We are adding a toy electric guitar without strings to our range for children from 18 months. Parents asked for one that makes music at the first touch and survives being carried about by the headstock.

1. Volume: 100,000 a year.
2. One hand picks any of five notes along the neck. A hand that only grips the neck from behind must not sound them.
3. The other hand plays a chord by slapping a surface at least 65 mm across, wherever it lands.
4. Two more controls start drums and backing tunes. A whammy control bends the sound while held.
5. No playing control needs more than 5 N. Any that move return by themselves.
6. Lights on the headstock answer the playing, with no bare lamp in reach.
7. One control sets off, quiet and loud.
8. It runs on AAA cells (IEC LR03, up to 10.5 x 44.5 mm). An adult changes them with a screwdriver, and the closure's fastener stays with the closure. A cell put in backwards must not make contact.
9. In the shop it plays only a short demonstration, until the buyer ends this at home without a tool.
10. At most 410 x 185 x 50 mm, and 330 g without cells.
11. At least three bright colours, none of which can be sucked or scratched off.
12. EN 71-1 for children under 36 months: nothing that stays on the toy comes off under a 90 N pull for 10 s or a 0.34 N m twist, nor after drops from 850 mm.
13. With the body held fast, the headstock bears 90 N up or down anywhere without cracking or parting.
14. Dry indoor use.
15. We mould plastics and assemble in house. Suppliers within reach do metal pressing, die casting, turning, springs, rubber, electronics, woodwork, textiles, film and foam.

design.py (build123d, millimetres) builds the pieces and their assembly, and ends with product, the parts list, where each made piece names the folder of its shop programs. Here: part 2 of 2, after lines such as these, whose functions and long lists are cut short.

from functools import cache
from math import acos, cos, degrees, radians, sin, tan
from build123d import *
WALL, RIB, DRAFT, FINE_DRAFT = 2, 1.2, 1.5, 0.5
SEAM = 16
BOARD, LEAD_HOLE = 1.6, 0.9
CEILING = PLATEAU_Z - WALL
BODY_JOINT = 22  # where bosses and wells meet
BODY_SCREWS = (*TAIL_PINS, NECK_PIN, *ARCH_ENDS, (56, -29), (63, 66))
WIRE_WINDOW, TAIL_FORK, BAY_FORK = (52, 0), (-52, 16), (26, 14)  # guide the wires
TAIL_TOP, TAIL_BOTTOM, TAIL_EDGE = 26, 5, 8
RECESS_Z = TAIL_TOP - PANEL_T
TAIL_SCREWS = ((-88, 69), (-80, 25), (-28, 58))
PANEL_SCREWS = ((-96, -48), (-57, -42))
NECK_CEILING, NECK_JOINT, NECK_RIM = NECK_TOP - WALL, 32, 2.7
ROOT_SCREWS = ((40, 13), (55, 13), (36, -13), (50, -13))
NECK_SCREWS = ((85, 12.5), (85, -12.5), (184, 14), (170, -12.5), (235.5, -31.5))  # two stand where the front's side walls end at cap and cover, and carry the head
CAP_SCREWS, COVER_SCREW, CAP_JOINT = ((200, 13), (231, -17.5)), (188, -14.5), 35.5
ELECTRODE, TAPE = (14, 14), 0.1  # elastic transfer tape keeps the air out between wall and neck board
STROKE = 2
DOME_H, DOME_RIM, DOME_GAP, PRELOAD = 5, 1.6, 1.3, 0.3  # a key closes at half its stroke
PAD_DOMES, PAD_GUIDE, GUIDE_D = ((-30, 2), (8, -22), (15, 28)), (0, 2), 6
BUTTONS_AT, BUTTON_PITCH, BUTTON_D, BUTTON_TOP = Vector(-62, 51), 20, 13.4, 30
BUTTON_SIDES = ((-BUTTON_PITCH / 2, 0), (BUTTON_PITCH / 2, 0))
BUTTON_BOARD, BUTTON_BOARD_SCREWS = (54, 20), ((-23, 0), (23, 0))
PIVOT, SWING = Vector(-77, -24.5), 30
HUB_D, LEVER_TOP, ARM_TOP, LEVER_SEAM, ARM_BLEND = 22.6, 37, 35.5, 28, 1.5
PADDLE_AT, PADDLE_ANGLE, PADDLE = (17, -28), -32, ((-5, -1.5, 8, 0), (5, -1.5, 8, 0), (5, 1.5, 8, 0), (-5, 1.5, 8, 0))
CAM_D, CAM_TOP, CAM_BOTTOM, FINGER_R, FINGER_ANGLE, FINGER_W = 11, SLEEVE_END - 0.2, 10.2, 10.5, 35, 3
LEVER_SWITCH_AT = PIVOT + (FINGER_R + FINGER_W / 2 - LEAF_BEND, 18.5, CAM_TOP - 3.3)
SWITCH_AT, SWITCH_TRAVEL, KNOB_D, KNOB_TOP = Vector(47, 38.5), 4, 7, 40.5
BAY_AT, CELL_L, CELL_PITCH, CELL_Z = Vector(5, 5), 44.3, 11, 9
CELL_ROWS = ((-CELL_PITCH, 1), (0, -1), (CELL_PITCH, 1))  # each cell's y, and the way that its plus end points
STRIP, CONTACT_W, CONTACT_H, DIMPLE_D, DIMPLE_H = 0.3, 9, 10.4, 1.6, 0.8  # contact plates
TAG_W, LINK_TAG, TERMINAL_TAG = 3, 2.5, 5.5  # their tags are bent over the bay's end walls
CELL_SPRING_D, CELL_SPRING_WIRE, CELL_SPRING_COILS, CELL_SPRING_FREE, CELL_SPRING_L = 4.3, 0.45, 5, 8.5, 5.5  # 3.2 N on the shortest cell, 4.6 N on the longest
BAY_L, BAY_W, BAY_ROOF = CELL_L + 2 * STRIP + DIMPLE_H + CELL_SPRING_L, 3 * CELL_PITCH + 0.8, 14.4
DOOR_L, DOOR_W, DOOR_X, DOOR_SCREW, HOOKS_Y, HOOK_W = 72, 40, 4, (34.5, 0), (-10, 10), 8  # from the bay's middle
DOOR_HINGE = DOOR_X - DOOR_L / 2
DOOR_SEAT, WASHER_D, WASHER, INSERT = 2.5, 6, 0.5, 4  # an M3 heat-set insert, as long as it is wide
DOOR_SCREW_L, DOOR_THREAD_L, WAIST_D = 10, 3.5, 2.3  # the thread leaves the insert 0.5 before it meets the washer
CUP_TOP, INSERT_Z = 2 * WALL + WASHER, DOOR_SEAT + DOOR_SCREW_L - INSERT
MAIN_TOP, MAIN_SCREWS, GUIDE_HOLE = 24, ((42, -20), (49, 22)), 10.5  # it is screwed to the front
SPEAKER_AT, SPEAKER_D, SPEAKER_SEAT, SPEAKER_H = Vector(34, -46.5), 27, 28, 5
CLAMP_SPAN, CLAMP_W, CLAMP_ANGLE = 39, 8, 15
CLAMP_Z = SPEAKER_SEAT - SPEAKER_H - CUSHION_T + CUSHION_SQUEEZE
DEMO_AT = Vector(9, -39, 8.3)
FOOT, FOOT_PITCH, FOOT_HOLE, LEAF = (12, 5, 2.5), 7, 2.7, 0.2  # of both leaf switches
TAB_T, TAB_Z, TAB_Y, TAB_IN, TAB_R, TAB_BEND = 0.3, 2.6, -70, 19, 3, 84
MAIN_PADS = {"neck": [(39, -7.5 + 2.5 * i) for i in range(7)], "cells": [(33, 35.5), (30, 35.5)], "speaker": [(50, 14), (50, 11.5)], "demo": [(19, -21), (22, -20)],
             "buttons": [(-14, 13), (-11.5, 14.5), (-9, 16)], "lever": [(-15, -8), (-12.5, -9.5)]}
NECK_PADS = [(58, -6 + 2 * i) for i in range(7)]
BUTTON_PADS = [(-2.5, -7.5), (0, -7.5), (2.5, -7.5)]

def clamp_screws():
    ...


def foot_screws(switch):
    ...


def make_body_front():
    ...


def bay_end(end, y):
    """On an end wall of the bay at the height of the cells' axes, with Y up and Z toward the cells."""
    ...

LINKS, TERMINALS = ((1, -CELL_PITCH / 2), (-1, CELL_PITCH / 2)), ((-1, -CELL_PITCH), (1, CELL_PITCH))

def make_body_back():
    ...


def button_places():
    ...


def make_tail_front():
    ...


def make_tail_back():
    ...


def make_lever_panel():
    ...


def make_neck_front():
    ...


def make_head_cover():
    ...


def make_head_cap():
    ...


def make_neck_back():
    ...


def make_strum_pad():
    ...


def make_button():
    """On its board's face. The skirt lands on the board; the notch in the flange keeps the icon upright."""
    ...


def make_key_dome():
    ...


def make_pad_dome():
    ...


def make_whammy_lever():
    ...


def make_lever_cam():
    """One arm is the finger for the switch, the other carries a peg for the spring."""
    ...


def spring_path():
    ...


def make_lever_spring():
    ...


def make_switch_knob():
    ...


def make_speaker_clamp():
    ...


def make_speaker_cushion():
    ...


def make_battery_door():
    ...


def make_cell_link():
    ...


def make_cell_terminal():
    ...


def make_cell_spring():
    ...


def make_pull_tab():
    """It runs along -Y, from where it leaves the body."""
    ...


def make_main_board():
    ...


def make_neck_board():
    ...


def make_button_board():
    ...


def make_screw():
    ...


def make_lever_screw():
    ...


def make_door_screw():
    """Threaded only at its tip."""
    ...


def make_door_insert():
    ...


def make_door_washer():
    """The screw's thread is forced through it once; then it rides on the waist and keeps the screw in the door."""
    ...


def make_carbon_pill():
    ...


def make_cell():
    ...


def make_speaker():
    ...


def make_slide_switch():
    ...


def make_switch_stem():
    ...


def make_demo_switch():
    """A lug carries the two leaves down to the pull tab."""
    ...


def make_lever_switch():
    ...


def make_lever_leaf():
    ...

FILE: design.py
if __name__ == "__main__":
    main_board, button_board = Pos(0, 0, MAIN_TOP - BOARD), Pos(BUTTONS_AT + (0, 0, SEAM - BOARD))
    neck_board, on_board, upward = Pos(0, 0, NECK_CEILING - TAPE - BOARD), Pos(0, 0, BOARD), Rot(180, 0, 0)
    links, terminals = ([bay_end(*place) for place in places] for places in (LINKS, TERMINALS))
    cell_springs = [bay_end(-way, y) * Pos(0, 0, STRIP) for y, way in CELL_ROWS]
    pad_domes, key_domes = [main_board * Pos(spot) * on_board for spot in PAD_DOMES], [button_board * Pos(side) * on_board for side in BUTTON_SIDES]
    speaker, clamp = (Location(SPEAKER_AT + (0, 0, z), CLAMP_ANGLE) for z in (SPEAKER_SEAT, CLAMP_Z))
    knob_at = SWITCH_AT - (SWITCH_TRAVEL / 2, 0)
    screw_seats = {"button board": ([BUTTONS_AT + s for s in BUTTON_BOARD_SCREWS], SEAM - BOARD), "tail": (TAIL_SCREWS + PANEL_SCREWS, SEAM - WALL),
                   "root": (ROOT_SCREWS, CEILING), "neck": ((*NECK_SCREWS, COVER_SCREW), NECK_JOINT - WALL), "cap": (CAP_SCREWS, CAP_JOINT - WALL),
                   "clamp": (clamp_screws(), CLAMP_Z - WALL), "body": (BODY_SCREWS, BODY_JOINT - WALL), "main board": (MAIN_SCREWS, MAIN_TOP - BOARD),
                   "lever switch": (foot_screws(LEVER_SWITCH_AT), LEVER_SWITCH_AT.Z), "demo switch": (foot_screws(DEMO_AT), DEMO_AT.Z + FOOT[2])}
    screws = [(use, Pos(Vector(point) + (0, 0, z)) * (Rot() if use == "demo switch" else upward)) for use, (points, z) in screw_seats.items() for point in points]

    assembly = Compound(children=[
        Location() * make_body_front(),  # Body front-1
        Location() * make_body_back(),  # Body back-1
        Location() * make_tail_front(),  # Tail front-1
        Location() * make_tail_back(),  # Tail back-1
        Location() * make_neck_front(),  # Neck front-1
        Location() * make_neck_back(),  # Neck back-1
        Location() * make_head_cap(),  # Head cap-1
        Location() * make_head_cover(),  # Head cover-1
        Location() * make_lever_panel(),  # Lever panel-1
        Location() * make_strum_pad(),  # Strum pad-1
        *[Location(place + (0, 0, SEAM), turn) * make_button() for place, turn in zip(button_places(), (0, 180))],  # Button
        Pos(PIVOT) * make_whammy_lever(),  # Whammy lever-1
        Pos(PIVOT) * make_lever_cam(),  # Lever cam-1
        Pos(PIVOT + (0, 0, CAM_BOTTOM)) * upward * make_lever_screw(),  # Lever screw-1
        Pos(PIVOT) * make_lever_spring(),  # Lever spring-1
        Pos(knob_at) * make_switch_knob(),  # Switch knob-1
        Pos(SWITCH_AT + (0, 0, MAIN_TOP)) * make_slide_switch(),  # Slide switch-1
        Pos(knob_at + (0, 0, MAIN_TOP)) * make_switch_stem(),  # Switch stem-1
        *[place * make_pad_dome() for place in pad_domes],  # Pad dome
        *[place * make_key_dome() for place in key_domes],  # Key dome
        *[place * make_carbon_pill() for place in pad_domes + key_domes],  # Carbon pill
        main_board * make_main_board(),  # Main board-1
        neck_board * make_neck_board(),  # Neck board-1
        button_board * make_button_board(),  # Button board-1
        Pos(LEVER_SWITCH_AT) * make_lever_switch(),  # Lever switch-1
        Pos(LEVER_SWITCH_AT) * make_lever_leaf(),  # Lever leaf-1
        speaker * make_speaker(),  # Speaker-1
        clamp * make_speaker_cushion(),  # Speaker cushion-1
        clamp * make_speaker_clamp(),  # Speaker clamp-1
        *[place * make_cell_link() for place in links],  # Cell link
        *[place * make_cell_terminal() for place in terminals],  # Cell terminal
        *[place * make_cell_spring() for place in cell_springs],  # Cell spring
        *[place * Pos(0, 0, CELL_SPRING_L) * make_cell() for place in cell_springs],  # Cell
        Pos(BAY_AT) * make_battery_door(),  # Battery door-1
        Pos(BAY_AT + DOOR_SCREW + (0, 0, DOOR_SEAT)) * upward * make_door_screw(),  # Door screw-1
        Pos(BAY_AT + DOOR_SCREW + (0, 0, CUP_TOP - WASHER)) * make_door_washer(),  # Door washer-1
        Pos(BAY_AT + DOOR_SCREW + (0, 0, INSERT_Z)) * upward * make_door_insert(),  # Door insert-1
        Pos(DEMO_AT) * make_demo_switch(),  # Demo switch-1
        Pos(DEMO_AT.X, TAB_Y, TAB_Z) * make_pull_tab(),  # Pull tab-1
        *[place * make_screw() for _, place in screws],  # Screw
    ])

    def wire(colour, *points):
        """A 28 AWG lead through points, each with the way it runs there."""
        return {"d": 0.9, "finish": f"{colour} plastic", "through": [["case", list(Vector(point)), list(way)] for point, way in points]}

    def pad(board_at, spot, z=0):
        return (board_at * Pos(*spot, z)).position

    RISE, FALL, AHEAD, BACK, LEFT, RIGHT = (0, 0, 1), (0, 0, -1), (1, 0, 0), (-1, 0, 0), (0, 1, 0), (0, -1, 0)
    colours = ("red", "black", "yellow", "green", "blue", "white", "orange")
    ends = {name: [(pad(main_board, spot), RISE) for spot in spots] for name, spots in MAIN_PADS.items()}
    minus, plus = ((place * Pos(0, BAY_ROOF + WALL - CELL_Z + STRIP / 2, STRIP + 1 - TERMINAL_TAG)).position for place in terminals)
    cables = [  # the neck's seven are one ribbon; only those of cells and tab cross the seam, drawn without their slack
        *(wire(colours[i], (pad(neck_board, start), FALL), ((WIRE_WINDOW[0] + 1, start[1], CEILING), FALL), ((WIRE_WINDOW[0] + 1, y, 23), FALL), ((46, y, 19), BACK), end)
          for i, (start, (_, y), end) in enumerate(zip(NECK_PADS, MAIN_PADS["neck"], ends["neck"]))),
        wire("red", (plus, RISE), ((31, 9, 19.5), BACK), ((*BAY_FORK, 19.5), LEFT), ((31, 30, 19), LEFT), ends["cells"][0]),
        wire("black", (minus, RISE), ((-14, -5, 18.5), AHEAD), ((8, -4, 18.5), AHEAD), ((*BAY_FORK, 18.5), LEFT), ((28, 30, 18.5), LEFT), ends["cells"][1]),
        *(wire(colours[i], (pad(speaker, (2 - 4 * i, 9), -2.7), FALL), ((37 - 1.5 * i, -22, 18), LEFT), ((46 - 1.5 * i, 2, 17), LEFT), ends["speaker"][i]) for i in range(2)),
        *(wire(colours[i + 2], (DEMO_AT + (2 * i - 1, 5.5, FOOT[2] / 2), LEFT), ((16 + 3 * i, -25, 15), RISE), ends["demo"][i]) for i in range(2)),
        *(wire(colours[i + 2], (pad(button_board, BUTTON_PADS[i]), FALL), ((-62 + 1.5 * i, 26, 12), RIGHT), ((*TAIL_FORK, 18 - i), AHEAD), ((-28, 14 + 1.5 * i, 19), AHEAD), ends["buttons"][i]) for i in range(3)),
        *(wire(colours[i + 4], (LEVER_SWITCH_AT + (1 - 2 * i, 5.5, FOOT[2] / 2), LEFT), ((-65 - 2 * i, 9, 13), LEFT), ((*TAIL_FORK, 15 - i), AHEAD), ((-33, 9 - i, 14), RIGHT), ((-27, -10 - i, 19.5), AHEAD), ends["lever"][i])
          for i in range(2))]
    domes = [(f"Pad dome-{n}", "Main board-1", "pad") for n in (1, 2, 3)] + [("Key dome-1", "Button board-1", "drum button"), ("Key dome-2", "Button board-1", "tune button")]
    sprung = ("Cell terminal-1", "Cell link-1", "Cell link-2")

    def put(*copies, way=-1, travel=50, **more):
        return {"put": list(copies), "from": [0, 0, way], "travel": travel, **more}

    def drive(*uses, way=-1):
        return put(*(f"Screw-{n}" for n, (use, _) in enumerate(screws, 1) if use in uses), way=way)

    def made(name, material="ABS", finish="#f4f4f6 plastic", **more):
        return {name: {"folder": name.lower().replace(" ", "_"), "material": material, "finish": finish, **more}}

    def point(x_y, z):
        return list(Vector(x_y) + (0, 0, z))

    ORANGE, LIME, TEAL = "#ff6a26 plastic", "#bfcf2c plastic", "#52cfc2 plastic"
    switch = {"bought": "slide switch SS-23, two poles, three positions with detent, 0.5 A 50 V", "material": "PA6", "finish": "black plastic"}
    leaf = "leaf switch, normally open, 0.1 A 12 V"
    leg_tips = [PIVOT + spring_path() @ end for end in (0, 1)]
    product = {
        "name": "Toddler's touch guitar",
        "yearly": 100000,
        "pieces": made("Body front", finish=ORANGE) | made("Body back", finish=ORANGE) | made("Battery door", finish=ORANGE)
        | made("Tail front", finish=LIME) | made("Tail back", finish=LIME) | made("Lever panel", finish=TEAL)
        | made("Head cap", "PP", "#52cfc2 translucent plastic")  # dyed but not pigmented, so that the lamps glow through it
        | made("Neck front") | made("Neck back") | made("Head cover") | made("Strum pad") | made("Button") | made("Whammy lever")
        | made("Switch knob") | made("Speaker clamp") | made("Lever cam", "acetal (POM)") | made("Lever spring", "stainless spring steel 301", "stainless steel")
        | made("Key dome", "silicone", "grey rubber") | made("Pad dome", "silicone", "grey rubber") | made("Speaker cushion", "foam", "black foam") | made("Pull tab", "PP", flexible=True)
        | made("Cell link", "steel DC01", "nickel", set=True) | made("Cell terminal", "steel DC01", "nickel", set=True) | made("Cell spring", "spring steel", "nickel")
        | made("Main board", "FR4", "green plastic") | made("Neck board", "FR4", "green plastic") | made("Button board", "FR4", "green plastic")
        | {"Slide switch": switch | {"grams": 0.5}, "Switch stem": switch | {"grams": 0.03},
           "Speaker": {"bought": "speaker 27 mm, 8 ohm, 0.5 W", "material": "mild steel S235", "finish": "zinc steel", "grams": 6},
           "Demo switch": {"bought": "leaf switch, normally closed, 0.1 A 12 V", "material": "PA6", "finish": "black plastic", "grams": 0.3},
           "Lever switch": {"bought": leaf, "material": "PA6", "finish": "black plastic", "grams": 0.25},
           "Lever leaf": {"bought": leaf, "material": "phosphor bronze", "finish": "phosphor bronze", "flexible": True},
           "Carbon pill": {"bought": "keypad contact pill 3 x 0.5, conductive carbon-filled silicone, under 100 ohm", "material": "silicone", "finish": "black rubber"},
           "Cell": {"bought": "CELL AAA"}, "Screw": {"bought": "TAPPING 2.6x8"}, "Lever screw": {"bought": "TAPPING 3x16"}, "Door insert": {"bought": "INSERT M3x4"},
           "Door screw": {"bought": "captive pan head screw M3x10, waisted to 2.3", "material": "cold-heading steel C10C", "finish": "zinc steel",
                          "threads": [{"male": True, "d": 3, "pitch": 0.5, "from": [0, 0, DOOR_THREAD_L - DOOR_SCREW_L], "to": [0, 0, -DOOR_SCREW_L]}]},
           "Door washer": {"bought": "push-on retaining washer for M3, 2.3 x 6 x 0.5", "material": "PA6", "finish": "white plastic", "flexible": True}},
        "bodies": {"case": ["Body front-1"], "pad": ["Strum pad-1"], "drum button": ["Button-1"], "tune button": ["Button-2"],
                   "lever": ["Whammy lever-1", "Lever cam-1", "Lever screw-1"], "knob": ["Switch knob-1", "Switch stem-1"], "tab": ["Pull tab-1"]},
        "joins": [["Neck board-1", "Neck front-1", "glue"], ["Speaker cushion-1", "Speaker clamp-1", "glue"], ["Slide switch-1", "Main board-1", "solder"],
                  ["Door insert-1", "Body back-1", "press"],  # set hot, so that the plastic fills its knurl, which isn't drawn
                  ["Door washer-1", "Battery door-1", "press"],
                  *([copy, on, "snap"] for copy, on, _ in domes), *([copy, f"Carbon pill-{n}", "overmould"] for n, (copy, _, _) in enumerate(domes, 1)),
                  *([f"Cell spring-{n}", plate, "solder"] for n, plate in enumerate(sprung, 1)),
                  *([f"Cell {kind}-{n}", "Body back-1", "stake"] for kind in ("link", "terminal") for n in (1, 2))],
        "joints": [
            {"name": "strum", "type": "slide", "on": "case", "moves": "pad", "at": point(PAD_GUIDE, MAIN_TOP), "axis": [0, 0, -1], "range": [0, STROKE]},
            *({"name": name, "type": "slide", "on": "case", "moves": f"{name} button", "at": point(place, TAIL_TOP), "axis": [0, 0, -1], "range": [0, STROKE]} for name, place in zip(("drum", "tune"), button_places())),
            {"name": "whammy", "type": "hinge", "on": "case", "moves": "lever", "at": point(PIVOT, RECESS_Z), "axis": [0, 0, -1], "range": [0, SWING]},
            {"name": "power", "type": "slide", "on": "case", "moves": "knob", "at": point(knob_at, CEILING), "axis": [1, 0, 0], "range": [0, SWITCH_TRAVEL], "holds_by": ["Switch stem-1", "Slide switch-1"]},
            {"name": "tab", "type": "slide", "on": "case", "moves": "tab", "at": [DEMO_AT.X, TAB_Y, TAB_Z], "axis": [0, -1, 0], "range": [0, 25], "loose": True}],
        "stops": [{"joint": joint, "at": value, "between": [a, f"{b}-1"]} for joint, value, a, b in (
            ("strum", 0, "Strum pad-1", "Body front"), ("strum", STROKE, "Strum pad-1", "Body back"),
            ("drum", 0, "Button-1", "Tail front"), ("drum", STROKE, "Button-1", "Button board"), ("tune", 0, "Button-2", "Tail front"), ("tune", STROKE, "Button-2", "Button board"),
            ("whammy", 0, "Whammy lever-1", "Tail front"), ("whammy", SWING, "Whammy lever-1", "Tail front"), ("power", 0, "Switch knob-1", "Body front"), ("power", SWITCH_TRAVEL, "Switch knob-1", "Body front"))],
        "springs": [{"copy": "Lever spring-1", "from": ["case", list(leg_tips[1])], "to": ["lever", list(leg_tips[0])]},
                    *({"copy": copy, "from": ["case", list(place.position)], "to": [body, list((place * Pos(0, 0, DOME_H)).position)]} for (copy, _, body), place in zip(domes, pad_domes + key_domes)),
                    *({"copy": f"Cell spring-{n}", "from": ["case", list(place.position)], "to": ["case", list(pad(place, (0, 0), CELL_SPRING_L))]} for n, place in enumerate(cell_springs, 1))],
        "bends": [["Lever leaf-1", "Lever cam-1"]],  # the long leaf then meets the switch's short one and takes it along
        "cables": cables,
        "order": [
            put("Neck front-1"), put("Head cap-1", "Head cover-1"), put("Neck board-1"), put("Body front-1"), drive("root"), put("Neck back-1"), drive("neck", "cap"),
            {"group": "clamp", "steps": [put("Speaker clamp-1"), put("Speaker cushion-1", way=1)]},
            put("Strum pad-1", "Switch knob-1", "Speaker-1"), put("@clamp"), drive("clamp"),
            *({"group": f"dome {n}", "steps": [put(f"Carbon pill-{n}"), put(copy, way=1)]} for n, (copy, _, _) in enumerate(domes, 1)),
            {"group": "button keys", "steps": [put("Button board-1"), put("@dome 4", way=1), put("@dome 5", way=1)]},
            {"group": "tail", "steps": [put("Tail front-1"), put("Lever panel-1", way=1), put("Whammy lever-1", way=1), put("Lever spring-1"), put("Lever cam-1"), put("Lever screw-1"),
                                        put("Lever switch-1", "Lever leaf-1"), drive("lever switch"), put("Button-1", "Button-2"), put("@button keys"), drive("button board"), put("Tail back-1"), drive("tail")]},
            put("@tail"),
            {"group": "electronics", "steps": [put("Main board-1"), put("Slide switch-1", "Switch stem-1", way=1), *(put(f"@dome {n}", way=1) for n in (1, 2, 3))]},
            {"put": ["@electronics"], "path": [[0, 0, -10], [-6, 0, 0], [0, 0, -40]]}, drive("main board"),  # the board's edge slips under the neck's tongue
            *({"group": f"contact {n}", "steps": [put(plate), {"put": [f"Cell spring-{n}"], "from": [way, 0, 0], "travel": 10}]} for n, (plate, (_, way)) in enumerate(zip(sprung, CELL_ROWS), 1)),
            {"group": "back", "steps": [put("Body back-1"), *(put(f"@contact {n}") for n in (1, 2, 3)), put("Cell terminal-2"), put("Door insert-1"),
                                        put("Demo switch-1", way=1), drive("demo switch", way=1), {"put": ["Pull tab-1"], "from": [0, -1, 0], "travel": 30}]},
            put("@back"), drive("body"), put("Cell-1", "Cell-2", "Cell-3"),
            {"group": "door", "steps": [put("Battery door-1"), put("Door washer-1", way=1)]},
            {"put": ["@door"], "turn": {"at": point(BAY_AT + (DOOR_HINGE, 0), 0), "axis": [0, 1, 0], "angle": 40}, "path": [list(Vector(8, 0, 0).rotate(Axis.Y, 40)), [0, 0, -10]]},
            put("Door screw-1")],
        "show": [{"move": {"tab": 25}, "seconds": 0.6}, {"move": {"power": SWITCH_TRAVEL}, "seconds": 0.5}, {"move": {"strum": STROKE}, "light": True, "seconds": 0.5}, {"move": {"strum": 0}, "seconds": 0.4},
                 {"move": {"whammy": SWING}, "seconds": 0.8}, {"move": {"whammy": 0}, "seconds": 0.5}, {"move": {"drum": STROKE}, "seconds": 0.4}, {"move": {"drum": 0, "tune": STROKE}, "seconds": 0.4},
                 {"move": {"tune": 0, "strum": STROKE, "whammy": SWING}, "seconds": 0.8}, {"move": {"strum": 0, "whammy": 0}, "seconds": 0.6}],
        "spec": {"size": [370, 165, 45], "volts": 4.5, "watts": 1.1,
                 "loads": [{"joint": "whammy", "newton_metres": 0.34}, {"joint": "whammy", "newtons": 70}, {"on": "Whammy lever-1", "newtons": 90, "way": [0, 0, 1], "at": point(PIVOT + PADDLE_AT, LEVER_TOP)}]},
    }
